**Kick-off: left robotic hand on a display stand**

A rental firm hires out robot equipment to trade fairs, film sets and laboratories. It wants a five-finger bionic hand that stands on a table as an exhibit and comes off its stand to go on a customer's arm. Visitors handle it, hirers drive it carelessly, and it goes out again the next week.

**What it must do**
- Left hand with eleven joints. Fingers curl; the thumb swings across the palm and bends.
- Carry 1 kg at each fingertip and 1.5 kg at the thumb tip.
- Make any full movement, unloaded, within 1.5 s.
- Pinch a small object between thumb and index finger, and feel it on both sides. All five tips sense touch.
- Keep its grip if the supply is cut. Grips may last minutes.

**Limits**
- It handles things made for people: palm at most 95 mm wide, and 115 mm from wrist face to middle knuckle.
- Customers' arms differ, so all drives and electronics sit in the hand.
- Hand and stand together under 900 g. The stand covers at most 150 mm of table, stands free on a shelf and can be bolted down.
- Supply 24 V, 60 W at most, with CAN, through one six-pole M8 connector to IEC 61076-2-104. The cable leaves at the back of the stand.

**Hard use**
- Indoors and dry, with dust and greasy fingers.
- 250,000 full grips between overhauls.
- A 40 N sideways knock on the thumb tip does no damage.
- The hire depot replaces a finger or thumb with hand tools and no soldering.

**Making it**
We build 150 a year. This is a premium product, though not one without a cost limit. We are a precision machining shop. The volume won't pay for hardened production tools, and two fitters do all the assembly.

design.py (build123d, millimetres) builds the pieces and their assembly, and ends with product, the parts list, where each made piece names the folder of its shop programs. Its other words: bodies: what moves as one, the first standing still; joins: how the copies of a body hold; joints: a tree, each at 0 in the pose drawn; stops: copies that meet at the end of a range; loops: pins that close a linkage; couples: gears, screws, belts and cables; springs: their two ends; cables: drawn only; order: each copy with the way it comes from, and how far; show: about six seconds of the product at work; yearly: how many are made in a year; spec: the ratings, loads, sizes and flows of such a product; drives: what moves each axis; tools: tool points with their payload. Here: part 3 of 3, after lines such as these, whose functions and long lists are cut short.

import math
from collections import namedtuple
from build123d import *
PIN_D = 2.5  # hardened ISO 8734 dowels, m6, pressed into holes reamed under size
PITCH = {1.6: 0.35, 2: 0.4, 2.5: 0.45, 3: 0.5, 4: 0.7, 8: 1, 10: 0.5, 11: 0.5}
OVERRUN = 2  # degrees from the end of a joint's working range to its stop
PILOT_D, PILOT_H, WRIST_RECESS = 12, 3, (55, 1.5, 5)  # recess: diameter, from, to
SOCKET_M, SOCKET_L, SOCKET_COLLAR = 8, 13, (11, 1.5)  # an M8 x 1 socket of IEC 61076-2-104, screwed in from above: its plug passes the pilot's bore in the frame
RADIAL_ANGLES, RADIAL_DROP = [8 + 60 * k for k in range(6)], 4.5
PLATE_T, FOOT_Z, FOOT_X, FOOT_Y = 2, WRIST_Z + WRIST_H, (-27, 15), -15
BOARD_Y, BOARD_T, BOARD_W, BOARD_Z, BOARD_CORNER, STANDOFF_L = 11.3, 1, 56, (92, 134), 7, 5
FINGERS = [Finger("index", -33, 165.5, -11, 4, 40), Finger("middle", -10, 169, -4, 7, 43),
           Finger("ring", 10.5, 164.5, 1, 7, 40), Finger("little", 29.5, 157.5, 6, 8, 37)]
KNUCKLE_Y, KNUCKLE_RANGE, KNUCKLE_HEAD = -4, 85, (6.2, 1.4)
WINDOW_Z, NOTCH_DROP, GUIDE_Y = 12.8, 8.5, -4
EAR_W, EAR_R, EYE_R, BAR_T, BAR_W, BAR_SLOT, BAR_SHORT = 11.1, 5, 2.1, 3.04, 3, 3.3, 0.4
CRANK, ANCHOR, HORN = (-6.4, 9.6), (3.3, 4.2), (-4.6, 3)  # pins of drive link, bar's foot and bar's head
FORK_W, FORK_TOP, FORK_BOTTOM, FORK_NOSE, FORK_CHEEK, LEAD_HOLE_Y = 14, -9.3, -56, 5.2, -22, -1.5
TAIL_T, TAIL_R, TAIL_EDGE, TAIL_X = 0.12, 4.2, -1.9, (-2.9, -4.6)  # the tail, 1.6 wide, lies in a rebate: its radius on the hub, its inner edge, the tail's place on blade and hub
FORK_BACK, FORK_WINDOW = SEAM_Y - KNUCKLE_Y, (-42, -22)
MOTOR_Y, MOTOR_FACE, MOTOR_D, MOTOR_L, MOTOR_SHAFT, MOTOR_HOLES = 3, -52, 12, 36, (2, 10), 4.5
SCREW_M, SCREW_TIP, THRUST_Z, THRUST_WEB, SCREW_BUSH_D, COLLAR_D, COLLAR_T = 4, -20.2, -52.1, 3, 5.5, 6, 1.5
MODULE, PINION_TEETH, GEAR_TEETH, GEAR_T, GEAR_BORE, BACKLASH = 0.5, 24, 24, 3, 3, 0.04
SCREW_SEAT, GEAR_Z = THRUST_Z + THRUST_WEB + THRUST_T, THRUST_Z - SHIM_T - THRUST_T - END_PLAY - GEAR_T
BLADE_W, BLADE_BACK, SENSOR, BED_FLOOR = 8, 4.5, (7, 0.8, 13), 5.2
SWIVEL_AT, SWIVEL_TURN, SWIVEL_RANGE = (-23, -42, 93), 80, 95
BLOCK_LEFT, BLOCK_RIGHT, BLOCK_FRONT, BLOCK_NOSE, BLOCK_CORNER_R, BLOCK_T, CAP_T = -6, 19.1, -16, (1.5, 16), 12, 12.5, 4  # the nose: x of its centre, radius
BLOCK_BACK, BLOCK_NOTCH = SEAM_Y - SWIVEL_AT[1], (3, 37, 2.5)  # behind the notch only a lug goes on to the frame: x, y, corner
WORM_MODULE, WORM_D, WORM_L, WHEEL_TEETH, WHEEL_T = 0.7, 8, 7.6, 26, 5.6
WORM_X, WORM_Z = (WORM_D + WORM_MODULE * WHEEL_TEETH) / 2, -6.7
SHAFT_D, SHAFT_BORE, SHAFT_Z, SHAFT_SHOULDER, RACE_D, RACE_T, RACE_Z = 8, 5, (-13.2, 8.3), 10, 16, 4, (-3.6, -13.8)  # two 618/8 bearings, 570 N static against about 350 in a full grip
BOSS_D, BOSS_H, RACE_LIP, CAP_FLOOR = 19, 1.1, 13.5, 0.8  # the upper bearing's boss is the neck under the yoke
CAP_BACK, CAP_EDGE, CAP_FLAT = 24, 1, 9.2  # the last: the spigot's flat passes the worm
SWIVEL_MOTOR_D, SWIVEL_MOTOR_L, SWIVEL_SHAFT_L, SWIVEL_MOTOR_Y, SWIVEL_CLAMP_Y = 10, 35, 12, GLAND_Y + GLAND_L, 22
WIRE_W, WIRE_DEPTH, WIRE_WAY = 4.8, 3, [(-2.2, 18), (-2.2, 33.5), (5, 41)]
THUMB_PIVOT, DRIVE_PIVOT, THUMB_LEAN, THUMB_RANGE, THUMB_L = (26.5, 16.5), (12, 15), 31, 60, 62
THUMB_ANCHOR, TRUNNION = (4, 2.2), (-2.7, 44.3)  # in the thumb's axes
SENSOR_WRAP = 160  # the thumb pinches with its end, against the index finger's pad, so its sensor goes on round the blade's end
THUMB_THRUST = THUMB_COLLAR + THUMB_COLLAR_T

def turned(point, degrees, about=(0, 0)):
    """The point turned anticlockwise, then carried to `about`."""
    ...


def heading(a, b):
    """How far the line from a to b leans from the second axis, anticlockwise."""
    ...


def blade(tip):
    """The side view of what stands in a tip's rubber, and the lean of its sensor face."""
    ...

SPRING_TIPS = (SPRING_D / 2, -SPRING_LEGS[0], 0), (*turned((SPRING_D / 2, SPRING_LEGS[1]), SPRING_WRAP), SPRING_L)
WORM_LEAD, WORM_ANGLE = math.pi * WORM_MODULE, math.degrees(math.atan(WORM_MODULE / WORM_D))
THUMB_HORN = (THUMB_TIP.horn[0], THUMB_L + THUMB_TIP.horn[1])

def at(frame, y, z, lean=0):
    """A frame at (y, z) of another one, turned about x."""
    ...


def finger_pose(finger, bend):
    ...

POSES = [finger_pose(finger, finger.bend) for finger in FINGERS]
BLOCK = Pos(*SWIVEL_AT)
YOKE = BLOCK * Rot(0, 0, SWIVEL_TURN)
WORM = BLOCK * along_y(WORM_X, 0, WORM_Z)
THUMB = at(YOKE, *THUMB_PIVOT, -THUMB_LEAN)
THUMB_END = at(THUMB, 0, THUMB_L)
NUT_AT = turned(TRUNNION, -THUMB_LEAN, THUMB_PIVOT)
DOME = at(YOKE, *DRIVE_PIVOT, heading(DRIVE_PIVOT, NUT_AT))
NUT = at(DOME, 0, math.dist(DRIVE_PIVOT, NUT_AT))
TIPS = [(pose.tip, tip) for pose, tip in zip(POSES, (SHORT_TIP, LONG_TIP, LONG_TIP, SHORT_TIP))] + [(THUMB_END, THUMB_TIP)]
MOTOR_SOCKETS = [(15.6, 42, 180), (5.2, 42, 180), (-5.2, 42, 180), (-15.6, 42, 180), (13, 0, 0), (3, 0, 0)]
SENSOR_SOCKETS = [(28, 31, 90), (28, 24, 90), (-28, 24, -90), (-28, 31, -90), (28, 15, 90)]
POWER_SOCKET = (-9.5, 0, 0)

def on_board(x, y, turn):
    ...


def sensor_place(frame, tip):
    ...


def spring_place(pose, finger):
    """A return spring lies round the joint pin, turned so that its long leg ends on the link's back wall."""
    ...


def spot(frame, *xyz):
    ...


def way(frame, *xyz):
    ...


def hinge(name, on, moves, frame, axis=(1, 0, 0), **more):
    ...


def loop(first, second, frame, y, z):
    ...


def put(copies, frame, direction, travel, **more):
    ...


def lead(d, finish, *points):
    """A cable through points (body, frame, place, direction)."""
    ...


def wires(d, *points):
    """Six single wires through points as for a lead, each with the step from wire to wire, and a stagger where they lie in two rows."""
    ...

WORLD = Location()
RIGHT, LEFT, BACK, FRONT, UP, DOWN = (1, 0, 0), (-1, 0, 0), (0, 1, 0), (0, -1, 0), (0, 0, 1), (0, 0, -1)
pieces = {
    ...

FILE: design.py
    **{name: {"bought": what} for name, what in {
        "Knuckle clip": "DIN6799 2.3", "Thumb clip": "DIN6799 2.3", "Gear nut": "ISO4032 M2.5",
        "Wrist screw": "ISO4762 M3x6", "Shell screw": "ISO4762 M2x20", "Cover screw": "ISO10642 M2x5", "Fork screw": "ISO4762 M2x5", "Motor screw": "ISO4762 M1.6x4",
        "Block screw": "ISO10642 M2.5x16", "Block back screw": "ISO10642 M2.5x6", "Cap screw": "ISO10642 M2x8", "Long cap screw": "ISO10642 M2x16", "Grease plug": "ISO10642 M2.5x6",
        "Swivel motor clamp": "ISO4026 M3x8", "Thumb motor clamp": "ISO4026 M2x2", "Pinion clamp": "ISO4026 M2x2.5", "Worm clamp": "ISO4026 M2x2.5", "Thumb screw clamp": "ISO4026 M2x3",
        "Thumb root screw": "ISO4762 M1.6x14", "Thumb end screw": "ISO4762 M1.6x10"}.items()},
}

bodies, joins, joints, stops, loops, couples, drives, springs, finger_steps = {"palm": ["Stand-1"]}, [], [], [], [], [], [], [], []
OWN_PIECES = [("First link-1", "Coupling bar-1", "Short core-1", "Short cover-1"), ("Long link-1", "Long bar-1", "Long core-1", "Long cover-1"),
              ("First link-2", "Coupling bar-2", "Long core-2", "Long cover-2"), ("Short link-1", "Short bar-1", "Short core-2", "Short cover-2")]
for n, (finger, p, (link, bar, core, cover)) in enumerate(zip(FINGERS, POSES, OWN_PIECES), 1):
    f, bushes = finger.name, [f"Bush-{4 * n - k}" for k in (3, 2, 1, 0)]
    stroke = [round((p.fork.inverse() * finger_pose(finger, bend).rod).position.Z - (p.fork.inverse() * p.rod).position.Z, 2) for bend in (KNUCKLE_RANGE, -OVERRUN)]
    bodies |= {f"{f} link": [link, *(f"{name}-{n}" for name in ("Knuckle pin", "Knuckle clip", "Crank pin", "Lead guide", "Joint pin", "Return spring"))],
               f"{f} tip": [core, cover, f"Touch sensor-{n}", f"Horn pin-{n}", *bushes[2:]], f"{f} bar": [bar],
               f"{f} rod": [f"Push rod-{n}", f"Rod pin-{n}"], f"{f} drive link": [f"Drive link-{n}"],
               f"{f} screw": [*(f"{name}-{n}" for name in ("Lead screw", "Screw gear", "Gear nut")), f"Thrust cage-{2 * n - 1}", f"Thrust cage-{2 * n}"],
               f"{f} motor": [f"Gearmotor shaft-{n}", f"Pinion-{n}", f"Pinion clamp-{n}"]}
    joins += [[a, b, "press"] for a, b in [
        *((b, f"Knuckle fork-{n}") for b in bushes[:2]), *((b, core) for b in bushes[2:]), (f"Anchor pin-{n}", f"Knuckle fork-{n}"), (f"Horn pin-{n}", core),
        *((f"{name}-{n}", link) for name in ("Crank pin", "Lead guide", "Joint pin")), (f"Rod pin-{n}", f"Push rod-{n}"),
        (f"Screw gear-{n}", f"Lead screw-{n}"), (f"Screw bush-{n}", f"Knuckle fork-{n}")]]
    joins += [[cover, core, "glue"], [f"Touch sensor-{n}", core, "glue"],
              [f"Lead sleeve-{n}", f"Knuckle fork-{n}", "glue"], [f"Knuckle clip-{n}", f"Knuckle pin-{n}", "snap"]]
    joints += [hinge(f"{f} knuckle", "palm", f"{f} link", p.fork, range=[-finger.bend - OVERRUN, KNUCKLE_RANGE - finger.bend]),
               hinge(f"{f} middle joint", f"{f} link", f"{f} tip", p.tip), hinge(f"{f} bar", "palm", f"{f} bar", p.bar),
               {**hinge(f"{f} rod", "palm", f"{f} rod", p.rod, UP), "type": "slide", "range": stroke}, hinge(f"{f} drive link", f"{f} rod", f"{f} drive link", p.rod),
               hinge(f"{f} screw", "palm", f"{f} screw", at(p.screw, 0, SCREW_SEAT), UP), hinge(f"{f} motor", "palm", f"{f} motor", p.motor, DOWN)]
    stops += [{"joint": f"{f} knuckle", "at": -finger.bend - OVERRUN, "between": [link, f"Knuckle fork-{n}"]}]
    loops += [loop(f"{f} bar", f"{f} tip", p.tip, *HORN), loop(f"{f} drive link", f"{f} link", p.link, *CRANK)]
    springs += [{"copy": f"Return spring-{n}", **{end: [f"{f} {body}", spot(spring_place(p, finger), *tip)] for end, body, tip in zip(("from", "to"), ("link", "tip"), SPRING_TIPS)}}]
    couples += [{"follows": f"{f} screw", "drive": f"{f} rod", "ratio": -360 / PITCH[SCREW_M], "between": [f"Lead screw-{n}", f"Push rod-{n}"]},  # the screw drives the rod; listed from the joint inward
                {"follows": f"{f} motor", "drive": f"{f} screw", "ratio": -GEAR_TEETH / PINION_TEETH, "between": [f"Pinion-{n}", f"Screw gear-{n}"]}]
    # The torque is the least over the range, the speed the mean without load
    drives += [{"joint": f"{f} knuckle", "by": [f"Gearmotor-{n}", f"Gearmotor shaft-{n}"], "rated": 1.1, "peak": 1.3, "speed": 72}]
    finger_steps += [
        {"group": f"{f} rod", "steps": [{"put": [f"Push rod-{n}"]}, put(f"Drive link-{n}", p.fork, UP, 10), put(f"Rod pin-{n}", p.fork, RIGHT, 10)]},
        {"group": f"{f} tip", "steps": [{"put": [core]}, put(bushes[2], p.fork, LEFT, 5), put(bushes[3], p.fork, RIGHT, 5),
                                        put(f"Touch sensor-{n}", sensor_place(*TIPS[n - 1]), FRONT, 5), put(cover, sensor_place(*TIPS[n - 1]), UP, 48), put(f"Return spring-{n}", p.link, DOWN, 12)]},
        {"group": f, "steps": [
            {"put": [f"Knuckle fork-{n}"]}, put(bushes[0], p.fork, LEFT, 5), put(bushes[1], p.fork, RIGHT, 5), put(f"Lead sleeve-{n}", p.fork, UP, 22),
            put(f"Screw bush-{n}", p.fork, DOWN, 12), put(f"Thrust cage-{2 * n}, Thrust washer-{2 * n}", p.fork, FRONT, 12), put(f"Lead screw-{n}", p.fork, UP, 75),
            put(f"Shim-{n}", p.fork, DOWN, 12), put(f"Thrust cage-{2 * n - 1}, Thrust washer-{2 * n - 1}", p.fork, DOWN, 12), put(f"Screw gear-{n}", p.fork, DOWN, 8), put(f"Gear nut-{n}", p.fork, DOWN, 5),
            put(f"Gearmotor-{n}, Gearmotor shaft-{n}", p.fork, BACK, 20), put(f"Motor screw-{2 * n - 1}, Motor screw-{2 * n}", p.fork, DOWN, 12), put(f"Pinion-{n}", p.fork, DOWN, 8),
            put(f"Pinion clamp-{n}", p.fork, RIGHT, 8), put(f"@{f} rod", p.fork, UP, 40), put(bar, p.fork, UP, 12), put(f"Anchor pin-{n}", p.fork, RIGHT, 14), put(link, p.link, UP, 55),
            put(f"Knuckle pin-{n}", p.fork, RIGHT, 20), put(f"Knuckle clip-{n}", p.link, UP, 8), put(f"Crank pin-{n}, Lead guide-{n}", p.fork, RIGHT, 20),
            put(f"@{f} tip", p.link, UP, 15), put(f"Horn pin-{n}", p.fork, RIGHT, 16), put(f"Joint pin-{n}", p.fork, RIGHT, 20)]}]

bodies |= {"thumb yoke": ["Thumb yoke-1", "Yoke clamp-1", "Worm wheel-1", "Shaft sleeve-1", "Swivel bearing inner-1", "Swivel bearing inner-2", "Bush-17", "Bush-18", "Dome pin-1", "Dome pin-2", "Anchor pin-5"],
           "worm": ["Worm-1", "Worm clamp-1", "Worm front cage-1", "Worm rear cage-1", "Nose bearing inner-1", "Swivel motor shaft-1"],
           "thumb": ["Thumb near half-1", "Thumb far half-1", "Thumb pin-1", "Thumb clip-1", "Thumb joint pin-1", "Thumb root screw-1", "Thumb end screw-1", "Thumb pad-1"],
           "thumb tip": ["Thumb core-1", "Thumb cover-1", "Thumb sensor-1", "Thumb horn pin-1", "Bush-21", "Bush-22"], "thumb bar": ["Thumb bar-1"],
           "thumb dome": ["Thumb dome-1", "Thumb motor-1", "Thumb motor clamp-1", "Thumb motor clamp-2", "Thumb nose-1", "Shim-5", "Thumb thrust washer-1", "Thumb thrust washer-2", "Bush-19", "Bush-20"],
           "thumb screw": ["Thumb screw-1", "Thumb motor shaft-1", "Thumb screw clamp-1", "Thumb thrust cage-1", "Thumb thrust cage-2"], "thumb nut": ["Thumb nut-1"]}

joins += [[a, b, "press"] for a, b in [
    ("Wrist dowel-1", "Wrist flange-1"), ("Wrist dowel-2", "Wrist flange-1"), ("Swivel stop-1", "Swivel block-1"), ("Thumb yoke-1", "Worm wheel-1"),
    ("Swivel bearing inner-1", "Worm wheel-1"), ("Swivel bearing inner-2", "Worm wheel-1"), ("Anchor pin-5", "Thumb yoke-1"),
    *((name, "Thumb yoke-1") for name in ("Bush-17", "Bush-18", "Dome pin-1", "Dome pin-2")), ("Bush-19", "Thumb dome-1"), ("Bush-20", "Thumb dome-1"),
    *((name, "Thumb core-1") for name in ("Bush-21", "Bush-22", "Thumb horn pin-1")),
    *(("Thumb joint pin-1", half) for half in ("Thumb near half-1", "Thumb far half-1"))]]
joins += [["Thumb cover-1", "Thumb core-1", "glue"], ["Thumb sensor-1", "Thumb core-1", "glue"], ["Thumb pad-1", "Thumb near half-1", "glue"], ["Thumb pad-1", "Thumb far half-1", "glue"],
          ["Palm pad-1", "Palm shell-1", "glue"], ["Nose bearing outer-1", "Swivel block-1", "glue"], ["Worm gland-1", "Swivel block-1", "glue"],  # the last: thread locker
          ["Shaft sleeve-1", "Worm wheel-1", "glue"], ["Heat pad-1", "Palm frame-1", "glue"], ["Thumb clip-1", "Thumb pin-1", "snap"]]
CONNECTORS = [f"Motor connector-{k}" for k in range(1, 7)] + [f"Sensor connector-{k}" for k in range(1, 6)] + ["Power connector-1"]
joins += [[name, "Main board-1", "solder"] for name in CONNECTORS]  # only the socket is soldered; a plug, drawn as one with it, pulls out
NUT_TRAVEL = [round(math.dist(DRIVE_PIVOT, turned(TRUNNION, bend - THUMB_LEAN, THUMB_PIVOT)) - math.dist(DRIVE_PIVOT, NUT_AT), 2) for bend in (THUMB_RANGE, -OVERRUN)]
joints += [hinge("thumb swivel", "palm", "thumb yoke", BLOCK, UP, range=[-OVERRUN, SWIVEL_RANGE + OVERRUN]), hinge("worm", "palm", "worm", WORM, UP),
           hinge("thumb bend", "thumb yoke", "thumb", THUMB, range=[-OVERRUN, THUMB_RANGE]), hinge("thumb joint", "thumb", "thumb tip", THUMB_END),
           hinge("thumb bar", "thumb yoke", "thumb bar", at(THUMB, *THUMB_ANCHOR)), hinge("thumb dome", "thumb yoke", "thumb dome", DOME),
           {**hinge("thumb nut", "thumb dome", "thumb nut", NUT, UP), "type": "slide", "range": NUT_TRAVEL},
           hinge("thumb screw", "thumb dome", "thumb screw", at(DOME, 0, THUMB_THRUST), UP)]
stops += [{"joint": "thumb bend", "at": -OVERRUN, "between": ["Thumb near half-1", "Thumb yoke-1"]},
          *({"joint": "thumb swivel", "at": end, "between": ["Thumb yoke-1", "Swivel stop-1"]} for end in (-OVERRUN, SWIVEL_RANGE + OVERRUN))]
loops += [loop("thumb bar", "thumb tip", THUMB, *THUMB_HORN), loop("thumb nut", "thumb", THUMB, *TRUNNION)]
couples += [{"follows": "worm", "drive": "thumb swivel", "ratio": -WHEEL_TEETH, "between": ["Worm-1", "Worm wheel-1"]},
            {"follows": "thumb screw", "drive": "thumb nut", "ratio": -360 / PITCH[SCREW_M], "between": ["Thumb screw-1", "Thumb nut-1"]}]
drives += [{"joint": "thumb swivel", "by": ["Swivel motor-1", "Swivel motor shaft-1"], "rated": 0.95, "peak": 1.1, "speed": 80},
           {"joint": "thumb bend", "by": ["Thumb motor-1", "Thumb motor shaft-1"], "rated": 1.5, "peak": 1.8, "speed": 51}]

copies = lambda name, first, last: ", ".join(f"{name}-{k}" for k in range(first, last + 1))
order = [
    *finger_steps,
    {"group": "thumb tip", "steps": [{"put": ["Thumb core-1"]}, put("Bush-21", THUMB, LEFT, 5), put("Bush-22", THUMB, RIGHT, 5),
                                     put("Thumb sensor-1", sensor_place(*TIPS[4]), UP, 18), put("Thumb cover-1", sensor_place(*TIPS[4]), UP, 30)]},
    {"group": "thumb drive", "steps": [
        {"put": ["Thumb dome-1"]}, put("Bush-19", DOME, LEFT, 5), put("Bush-20", DOME, RIGHT, 5), put("Thumb motor-1, Thumb motor shaft-1", DOME, DOWN, 45),
        put("Thumb motor clamp-1", DOME, LEFT, 5), put("Thumb motor clamp-2", DOME, RIGHT, 5), put("Thumb thrust cage-2, Thumb thrust washer-2", DOME, UP, 12),
        put("Thumb screw-1", DOME, UP, 12), put("Thumb screw clamp-1", DOME, RIGHT, 6), put("Thumb thrust cage-1, Thumb thrust washer-1", DOME, UP, 30),
        put("Shim-5", DOME, UP, 30), put("Thumb nose-1", DOME, UP, 35), put("Thumb nut-1", DOME, UP, 8)]},
    {"group": "thumb", "steps": [
        {"put": ["Thumb yoke-1"]}, put("Yoke clamp-1", YOKE, RIGHT, 10), put("Bush-17", THUMB, LEFT, 5), put("Bush-18", THUMB, RIGHT, 5), put("@thumb drive", WORLD, UP, 30),
        put("Dome pin-1", THUMB, LEFT, 8), put("Dome pin-2", THUMB, RIGHT, 8), put("Thumb bar-1", THUMB, (0, 1, 0.4), 15), put("Anchor pin-5", THUMB, RIGHT, 15),
        put("@thumb tip", THUMB, UP, 15), put("Thumb horn pin-1", THUMB, RIGHT, 15), put("Thumb far half-1", THUMB, RIGHT, 20), put("Thumb near half-1", THUMB, LEFT, 20),
        put("Thumb pin-1, Thumb joint pin-1, Thumb root screw-1, Thumb end screw-1", THUMB, LEFT, 32), put("Thumb clip-1", THUMB, DOWN, 8), put("Thumb pad-1", THUMB, FRONT, 5)]},
    # The thumb goes on its block while the cap is off: the dog finds the keyway on the shaft's pilot, the yoke is pressed home, and the dog is seated.
    # The leads drop straight through the shaft and are laid in the open groove; the motor's get their plug on the bench.
    # Thumb and block then go in and out of the hand as one, by two screws and their plugs
    {"group": "swivel", "steps": [
        {"put": ["Swivel block-1"]}, put("Swivel stop-1", WORLD, UP, 10), put("Nose bearing inner-1, Nose bearing outer-1", WORLD, BACK, 60), put("Worm front cage-1, Worm front washer-1", WORLD, BACK, 60),
        put("Swivel bearing inner-1, Swivel bearing outer-1", WORLD, DOWN, 16), put("Worm wheel-1", WORLD, DOWN, 24), put("Swivel bearing inner-2, Swivel bearing outer-2", WORLD, DOWN, 6),
        put("Worm-1", WORLD, BACK, 60, lead=WORM_LEAD, at=spot(WORM, 0, 0, 0)), put("Worm rear cage-1, Worm rear washer-1", WORLD, BACK, 45), put("Worm gland-1", WORLD, BACK, 40),
        put("Swivel motor-1, Swivel motor shaft-1", WORLD, BACK, 48), put("Swivel motor clamp-1", WORLD, LEFT, 18), put("Worm clamp-1", WORLD, DOWN, 8), put("Grease plug-1", WORLD, FRONT, 10),
        put("@thumb", WORLD, UP, 10), put("Shaft sleeve-1", WORLD, DOWN, 24), put("Swivel cap-1", WORLD, DOWN, 8), put("Cap screw-1", WORLD, DOWN, 10), put("Long cap screw-1", WORLD, UP, 20)]},
    {"group": "board", "steps": [{"put": ["Main board-1"]}, put(", ".join(CONNECTORS), WORLD, BACK, 6)]},
    {"group": "wrist", "steps": [{"put": ["Wrist flange-1"]}, put("Wrist dowel-1", WORLD, UP, 10), put("Wrist dowel-2", WORLD, BACK, 10), put("Wrist socket-1", WORLD, UP, 15)]},
    {"group": "hand", "steps": [
        {"put": ["Palm frame-1"]},
        *(step for n, f in enumerate(FINGERS) for step in (put(f"@{f.name}", WORLD, FRONT, 40), put(copies("Fork screw", 4 * n + 1, 4 * n + 4), WORLD, BACK, 10))),
        put("Palm shell-1", WORLD, FRONT, 70), put(copies("Shell screw", 1, 3), WORLD, BACK, 25), put("Palm pad-1", WORLD, FRONT, 40),
        put("@swivel", WORLD, FRONT, 40), put("Block screw-1", WORLD, DOWN, 20), put("Block back screw-1", WORLD, BACK, 30),
        put("@wrist", WORLD, DOWN, 10), put(copies("Wrist screw", 1, 4), WORLD, DOWN, 25), put("Heat pad-1", WORLD, BACK, 5),
        put("@board", WORLD, BACK, 14), put(copies("Standoff", 1, 4), WORLD, BACK, 8), put("Back cover-1", WORLD, BACK, 20), put(copies("Cover screw", 1, 4), WORLD, BACK, 8)]},
    {"put": ["Stand-1"]}, put("@hand", WORLD, UP, 20),
    *(put(f"Stand screw-{k}", Rot(0, 0, angle), RIGHT, 15) for k, angle in enumerate(RADIAL_ANGLES, 1))]

# Rails: 24 V 2.5 A from the host, through two 1.5 A poles of the wrist socket, two 3 A contacts of J1, a 3 A fuse and a reverse diode; 100 uF damp the lead's ringing, and D3 clamps surges;
#   12 V 5 A from the step-down converter U1, for the bridges, which take 4.6 A if all six run at their limits. The motors brake on shorted windings; what still comes back,
#   0.3 J at most, goes into D4 at under 17 V, and U3, which reads this rail, eases the braking above 13.5 V;
#   3.3 V 0.15 A from a converter of its own, U2, for controller U3, CAN transceiver U4, encoders and touch sensors. Behind D5, 330 uF keep it up for 0.1 s without the 24 V.
# Motors, each on six wires (two for the winding, 3.3 V, ground, encoder A and B to a timer of U3): index J2 and middle J3 on bridge U5,
#   ring J4 and little J5 on U6, thumb bend J6 and thumb swivel J7 on U7. U3 switches them at 100 kHz, reads each shunt in mid-pulse and holds the mean current to 0.83 A,
#   the swivel's to 0.46 A; the plugs bear 1 A. With 50 uH the ripple's crests reach 1.13 A (the swivel's, with 100 uH, 0.61 A), under the bridges' own trip at 1.49 A (0.74 A).
#   Rated torque is for strokes of a second or two, a third of the time: a grip is held without current. U3 sums each winding's heat and stops a stalled motor after 0.5 s.
# Touch sensors, each on a flexible printed tail of four tracks (3.3 V, ground, clock, data of its own): index J8, middle J9, ring J10, little J11, thumb J12.
# Zero: on the host's command each drive opens at low current onto its stop, OVERRUN past the open end, so it lets go of what it holds and never closes on it.
# No brakes, since screws and worm lock themselves. The host's stop button cuts the 24 V. U3 sees it fall under 20 V, shorts the windings, counts on until all stand, 40 ms at most,
#   and saves the counts with a mark that it wipes before the next move; the grip stays as it is. Without that mark the hand will only open.
MOTOR_WIRE, POWER_WIRE = 0.7, 1.1  # over their PTFE: AWG 28 and AWG 24; both fit their crimp contacts
THUMB_WIRE = 0.55  # the thumb motor's wires flex at every stroke: high-flex AWG 28, 105 strands of 0.03 in copper alloy, under thin FEP
FAN, ROWS = (MOTOR_WIRE + 0.02, 0, 0), (0.4, 0, 0)  # steps of the motor wires in one row and in two
LEAD_Y = BOARD_Y + BOARD_T + 1.45  # the plane of the leads behind the board


def palm_way(*points, frame=WORLD):
    return [("palm", frame, *point) for point in points]


def plugged(socket, *step, height=1.45):
    return ("palm", WORLD, spot(on_board(*socket), 0, 0, height), way(on_board(*socket), *BACK), *step)


def motor_wires(p, socket):
    x, y, z = spot(p.fork, -1.5, MOTOR_Y + MOTOR_D / 2 - 1, -18.5)
    side = math.copysign(1, -socket[0] - x)
    turn = ((x + 5 * side, LEAD_Y - 0.4, (3 * z + BOARD_Z[1] + 6) / 4), (side, 0.1, -0.3), (0.3, 0, 0.65 * side)) if abs(socket[0] + x) > 9 else ((x, LEAD_Y, z - 4), DOWN, FAN)
    return wires(MOTOR_WIRE, *palm_way(((x, y, z), BACK, FAN), ((x, LEAD_Y - 5, z), BACK, FAN), turn), plugged(socket, RIGHT))


def in_side_socket(socket):
    return ("palm", WORLD, spot(on_board(*socket), 0, 1.8, 0.5), way(on_board(*socket), *BACK))


def to_side_socket(socket, z):
    """A tail comes down beside the board from height z, and is folded into its socket."""
    side = -math.copysign(1, socket[0])
    x = side * (BOARD_W / 2 + (2 if socket[1] > 27 else 4.4))
    return [*palm_way(((x, LEAD_Y - 0.9, z), DOWN), ((x, LEAD_Y - 0.9, BOARD_Z[0] + socket[1] + 2), DOWN)), in_side_socket(socket)]


def out_of_tip(body, frame, tip, start):
    """A tail leaves its sensor `start` degrees round the blade's end, and lies in its rebate down to the hub."""
    def on(centre, r, angle, x=TAIL_X[0]):
        return body, frame, (x, *turned((r + TAIL_T, 0), angle, centre)), (0, *turned((0, -1), angle))
    shoulder, end, lean = (TAIL_R - 3, 5), tip.end - SENSOR[1], blade(tip)[2]
    back = heading(shoulder, tip.reach) + math.degrees(math.asin((3 - end) / math.dist(shoulder, tip.reach)))
    return [*(on(tip.reach, end, 180 + lean - angle) for angle in range(start, 161, 55)), on(tip.reach, end, back), on(shoulder, 3, back), on(shoulder, 3, 0, TAIL_X[0] - 0.2), on((0, 0), TAIL_R, 0, TAIL_X[1])]


def sensor_tail(finger, p, tip, socket):
    """It passes behind the middle joint and before the knuckle, and slides over the guide pin: what the one takes up on closing, the other gives.
    A patch of adhesive under the sleeve holds it to the fork."""
    f, guide = finger.name, GUIDE_Y - PIN_D / 2 - 0.2
    return lead(TAIL_T, "#b9742a plastic", *out_of_tip(f"{f} tip", *tip, 0), (f"{f} link", p.link, (TAIL_X[1], 3.7, finger.link - 2.4), (0, -0.55, -1)),
                (f"{f} link", p.link, (TAIL_X[0], guide, finger.link / 2 + 1), DOWN), (f"{f} link", p.link, (0, CRANK[0] + EYE_R + 0.4, CRANK[1]), (0, 0.15, -1)),
                ("palm", p.fork, (0, -1.9, -4), DOWN), ("palm", p.fork, (0, LEAD_HOLE_Y, -13.2), DOWN),
                ("palm", p.fork, (0.3, 0.6, -15.1), (0.2, 1, 0)), ("palm", p.fork, (1.8, 8, -15.2), BACK), ("palm", p.fork, (2, FORK_BACK + 2, -16.4), (0, 1, -0.2)),
                ("palm", p.fork, (2 - socket[0] / 14, LEAD_Y - KNUCKLE_Y + 0.6, -18), (-socket[0], 6, -6)),
                *to_side_socket(socket, BOARD_Z[1] - 1))


def under_block(lift, *step):
    """The thumb's leads lie in the cap's channel and the block's groove, that high over the lower row."""
    (x, y), turn, end = WIRE_WAY
    channel, groove = CAP_FLOOR - BLOCK_T - CAP_T + 0.45 + lift, 1 - BLOCK_T + lift
    return palm_way(((-0.3, 2.8, channel), (-0.11, 1, 0), *step), ((-1.5, 13, channel), (-0.11, 1, 0), *step), ((x, CAP_BACK - 1, groove), BACK, *step),
                    ((x, turn[1] - 1.5, groove), BACK, *step), frame=BLOCK)


SLANT, STACK = (FAN[0] * 0.71, -FAN[0] * 0.71, 0), (0, 0, -FAN[0])
cables = [
    *wires(POWER_WIRE, *palm_way(((0, 0, FOOT_Z + PILOT_H + SOCKET_COLLAR[1]), UP, (0.6, 0, 0), (0, 1, 0)), ((1.6, 5.5, 85.4), (0.2, 1, 0), (0.6, 0, 0), DOWN),
                                 ((4.6, 11.2, 85.8), (1, 0.7, 0.5), (0.8, -0.3, -0.6), (0, 0.6, -0.3))), plugged(POWER_SOCKET, (1.5, 0, 0), height=1)),
    *(wire for p, socket in zip(POSES, MOTOR_SOCKETS) for wire in motor_wires(p, socket)),
    # The thumb motor's wires leave its side at a slant and swing round into the shaft, under the dome's groove and clear of the sleeve's rim, so that they take part of each stroke by twisting.
    # They are laid in with the thumb fully bent, and so keep 3 of slack when it is open, which is drawn taken up
    *wires(THUMB_WIRE, ("thumb dome", DOME, (-1.8, 1 - MOTOR_D / 2, -5.8), (1.1, -1, -0.4), ROWS, (0.2, -0.3, 1.1)),
           ("thumb yoke", YOKE, (0.7, -0.7, SHAFT_Z[1] + 0.4), (-0.2, -0.6, -0.7), (0.3, 0, 0), (0.4, 0.5, -0.1)), ("thumb yoke", YOKE, (-0.8, 0.2, 0.9), DOWN, (0.3, -0.1, 0), (0.2, 0.5, 0)),
           *palm_way(((0, -0.9, SHAFT_Z[0] + 1), DOWN, ROWS, (0, 0.6, 0)), frame=BLOCK), *under_block(0, FAN),
           *palm_way(((2.2, 38.1, 1 - BLOCK_T), (1, 1, 0), SLANT), ((5.6, 43, -8.5), (0.2, 1, 1), (0.36, 0, -0.62)), ((7.2, BLOCK_BACK, -5.5), BACK, STACK), frame=BLOCK),
           *palm_way(((-15, 10.8, 87.2), (0.3, 1, 0), (0.45, 0, -0.56))), plugged(MOTOR_SOCKETS[4], RIGHT)),
    *wires(MOTOR_WIRE, *palm_way(((WORM_X, SWIVEL_MOTOR_Y + SWIVEL_MOTOR_L, WORM_Z), BACK, FAN), frame=BLOCK), plugged(MOTOR_SOCKETS[5], RIGHT)),
    *(sensor_tail(*each) for each in zip(FINGERS, POSES, TIPS, SENSOR_SOCKETS)),
    lead(TAIL_T, "#b9742a plastic", *out_of_tip("thumb tip", *TIPS[4], SENSOR_WRAP),
         ("thumb", THUMB, (-5, 4.6, 44), DOWN), ("thumb", THUMB, (-5.4, 4.8, 18), DOWN), ("thumb", THUMB, (-5.8, 1, 8), (0, -0.7, -1)),
         ("thumb yoke", YOKE, (-7.2, 23.2, 15), (0, -0.4, -1)), ("thumb yoke", YOKE, (-7.5, 13, 3.6), FRONT), ("thumb yoke", YOKE, (-7, 5, 7.5), (0.3, -1, 0.5)),
         ("thumb yoke", YOKE, (-3.2, 1.2, 9.2), (1, -0.3, 0)), ("thumb yoke", YOKE, (-0.8, 1, SHAFT_Z[1] - 1), DOWN),
         *palm_way(((0, 0.9, SHAFT_Z[0] + 0.7), DOWN), frame=BLOCK), *under_block(0.7),
         *palm_way(((2.2, 38.1, 1.7 - BLOCK_T), (1, 1, 0)), ((4.2, 40, -6), UP), ((4, 40, 0.5), (-0.3, 0, 1)), frame=BLOCK),
         *palm_way(((-29, 2, 98), (-0.8, 0.6, 0.6)), ((-32.5, 10, 105), (0, 1, 0.3))), in_side_socket(SENSOR_SOCKETS[4]))]

knuckles = lambda *bends: {f"{f.name} knuckle": bend - f.bend for f, bend in zip(FINGERS, bends)}
product = {
    "name": "Five-finger bionic hand on its stand", "yearly": 150,
    "pieces": pieces, "bodies": bodies, "joins": joins, "joints": joints, "stops": stops, "loops": loops, "couples": couples, "drives": drives, "springs": springs, "cables": cables, "order": order,
    "tools": [{"on": cover, "at": spot(frame, 0, *tip.touch), "payload_kg": kg} for cover, (frame, tip), kg in zip([own[3] for own in OWN_PIECES] + ["Thumb cover-1"], TIPS, (1, 1, 1, 1, 1.5))],
    "show": [{"move": knuckles(85, 85, 85, 85), "seconds": 1.2}, {"move": {**knuckles(5, 5, 5, 5), "thumb swivel": 90}, "seconds": 1.3},
             {"move": {**knuckles(29.5, 15, 12, 10), "thumb swivel": 55, "thumb bend": 26}, "seconds": 0.9},  # the pinch, sensor against sensor
             {"move": knuckles(0, 0, 20, 10), "seconds": 0.5},
             {"move": {**knuckles(0, 0, 85, 85), "thumb swivel": 30, "thumb bend": 40}, "seconds": 1.1},
             {"move": {**knuckles(*(f.bend for f in FINGERS)), "thumb swivel": 0, "thumb bend": 0}, "seconds": 1.2}],
    "spec": {"grams": 680, "volts": 24, "watts": 60},
}
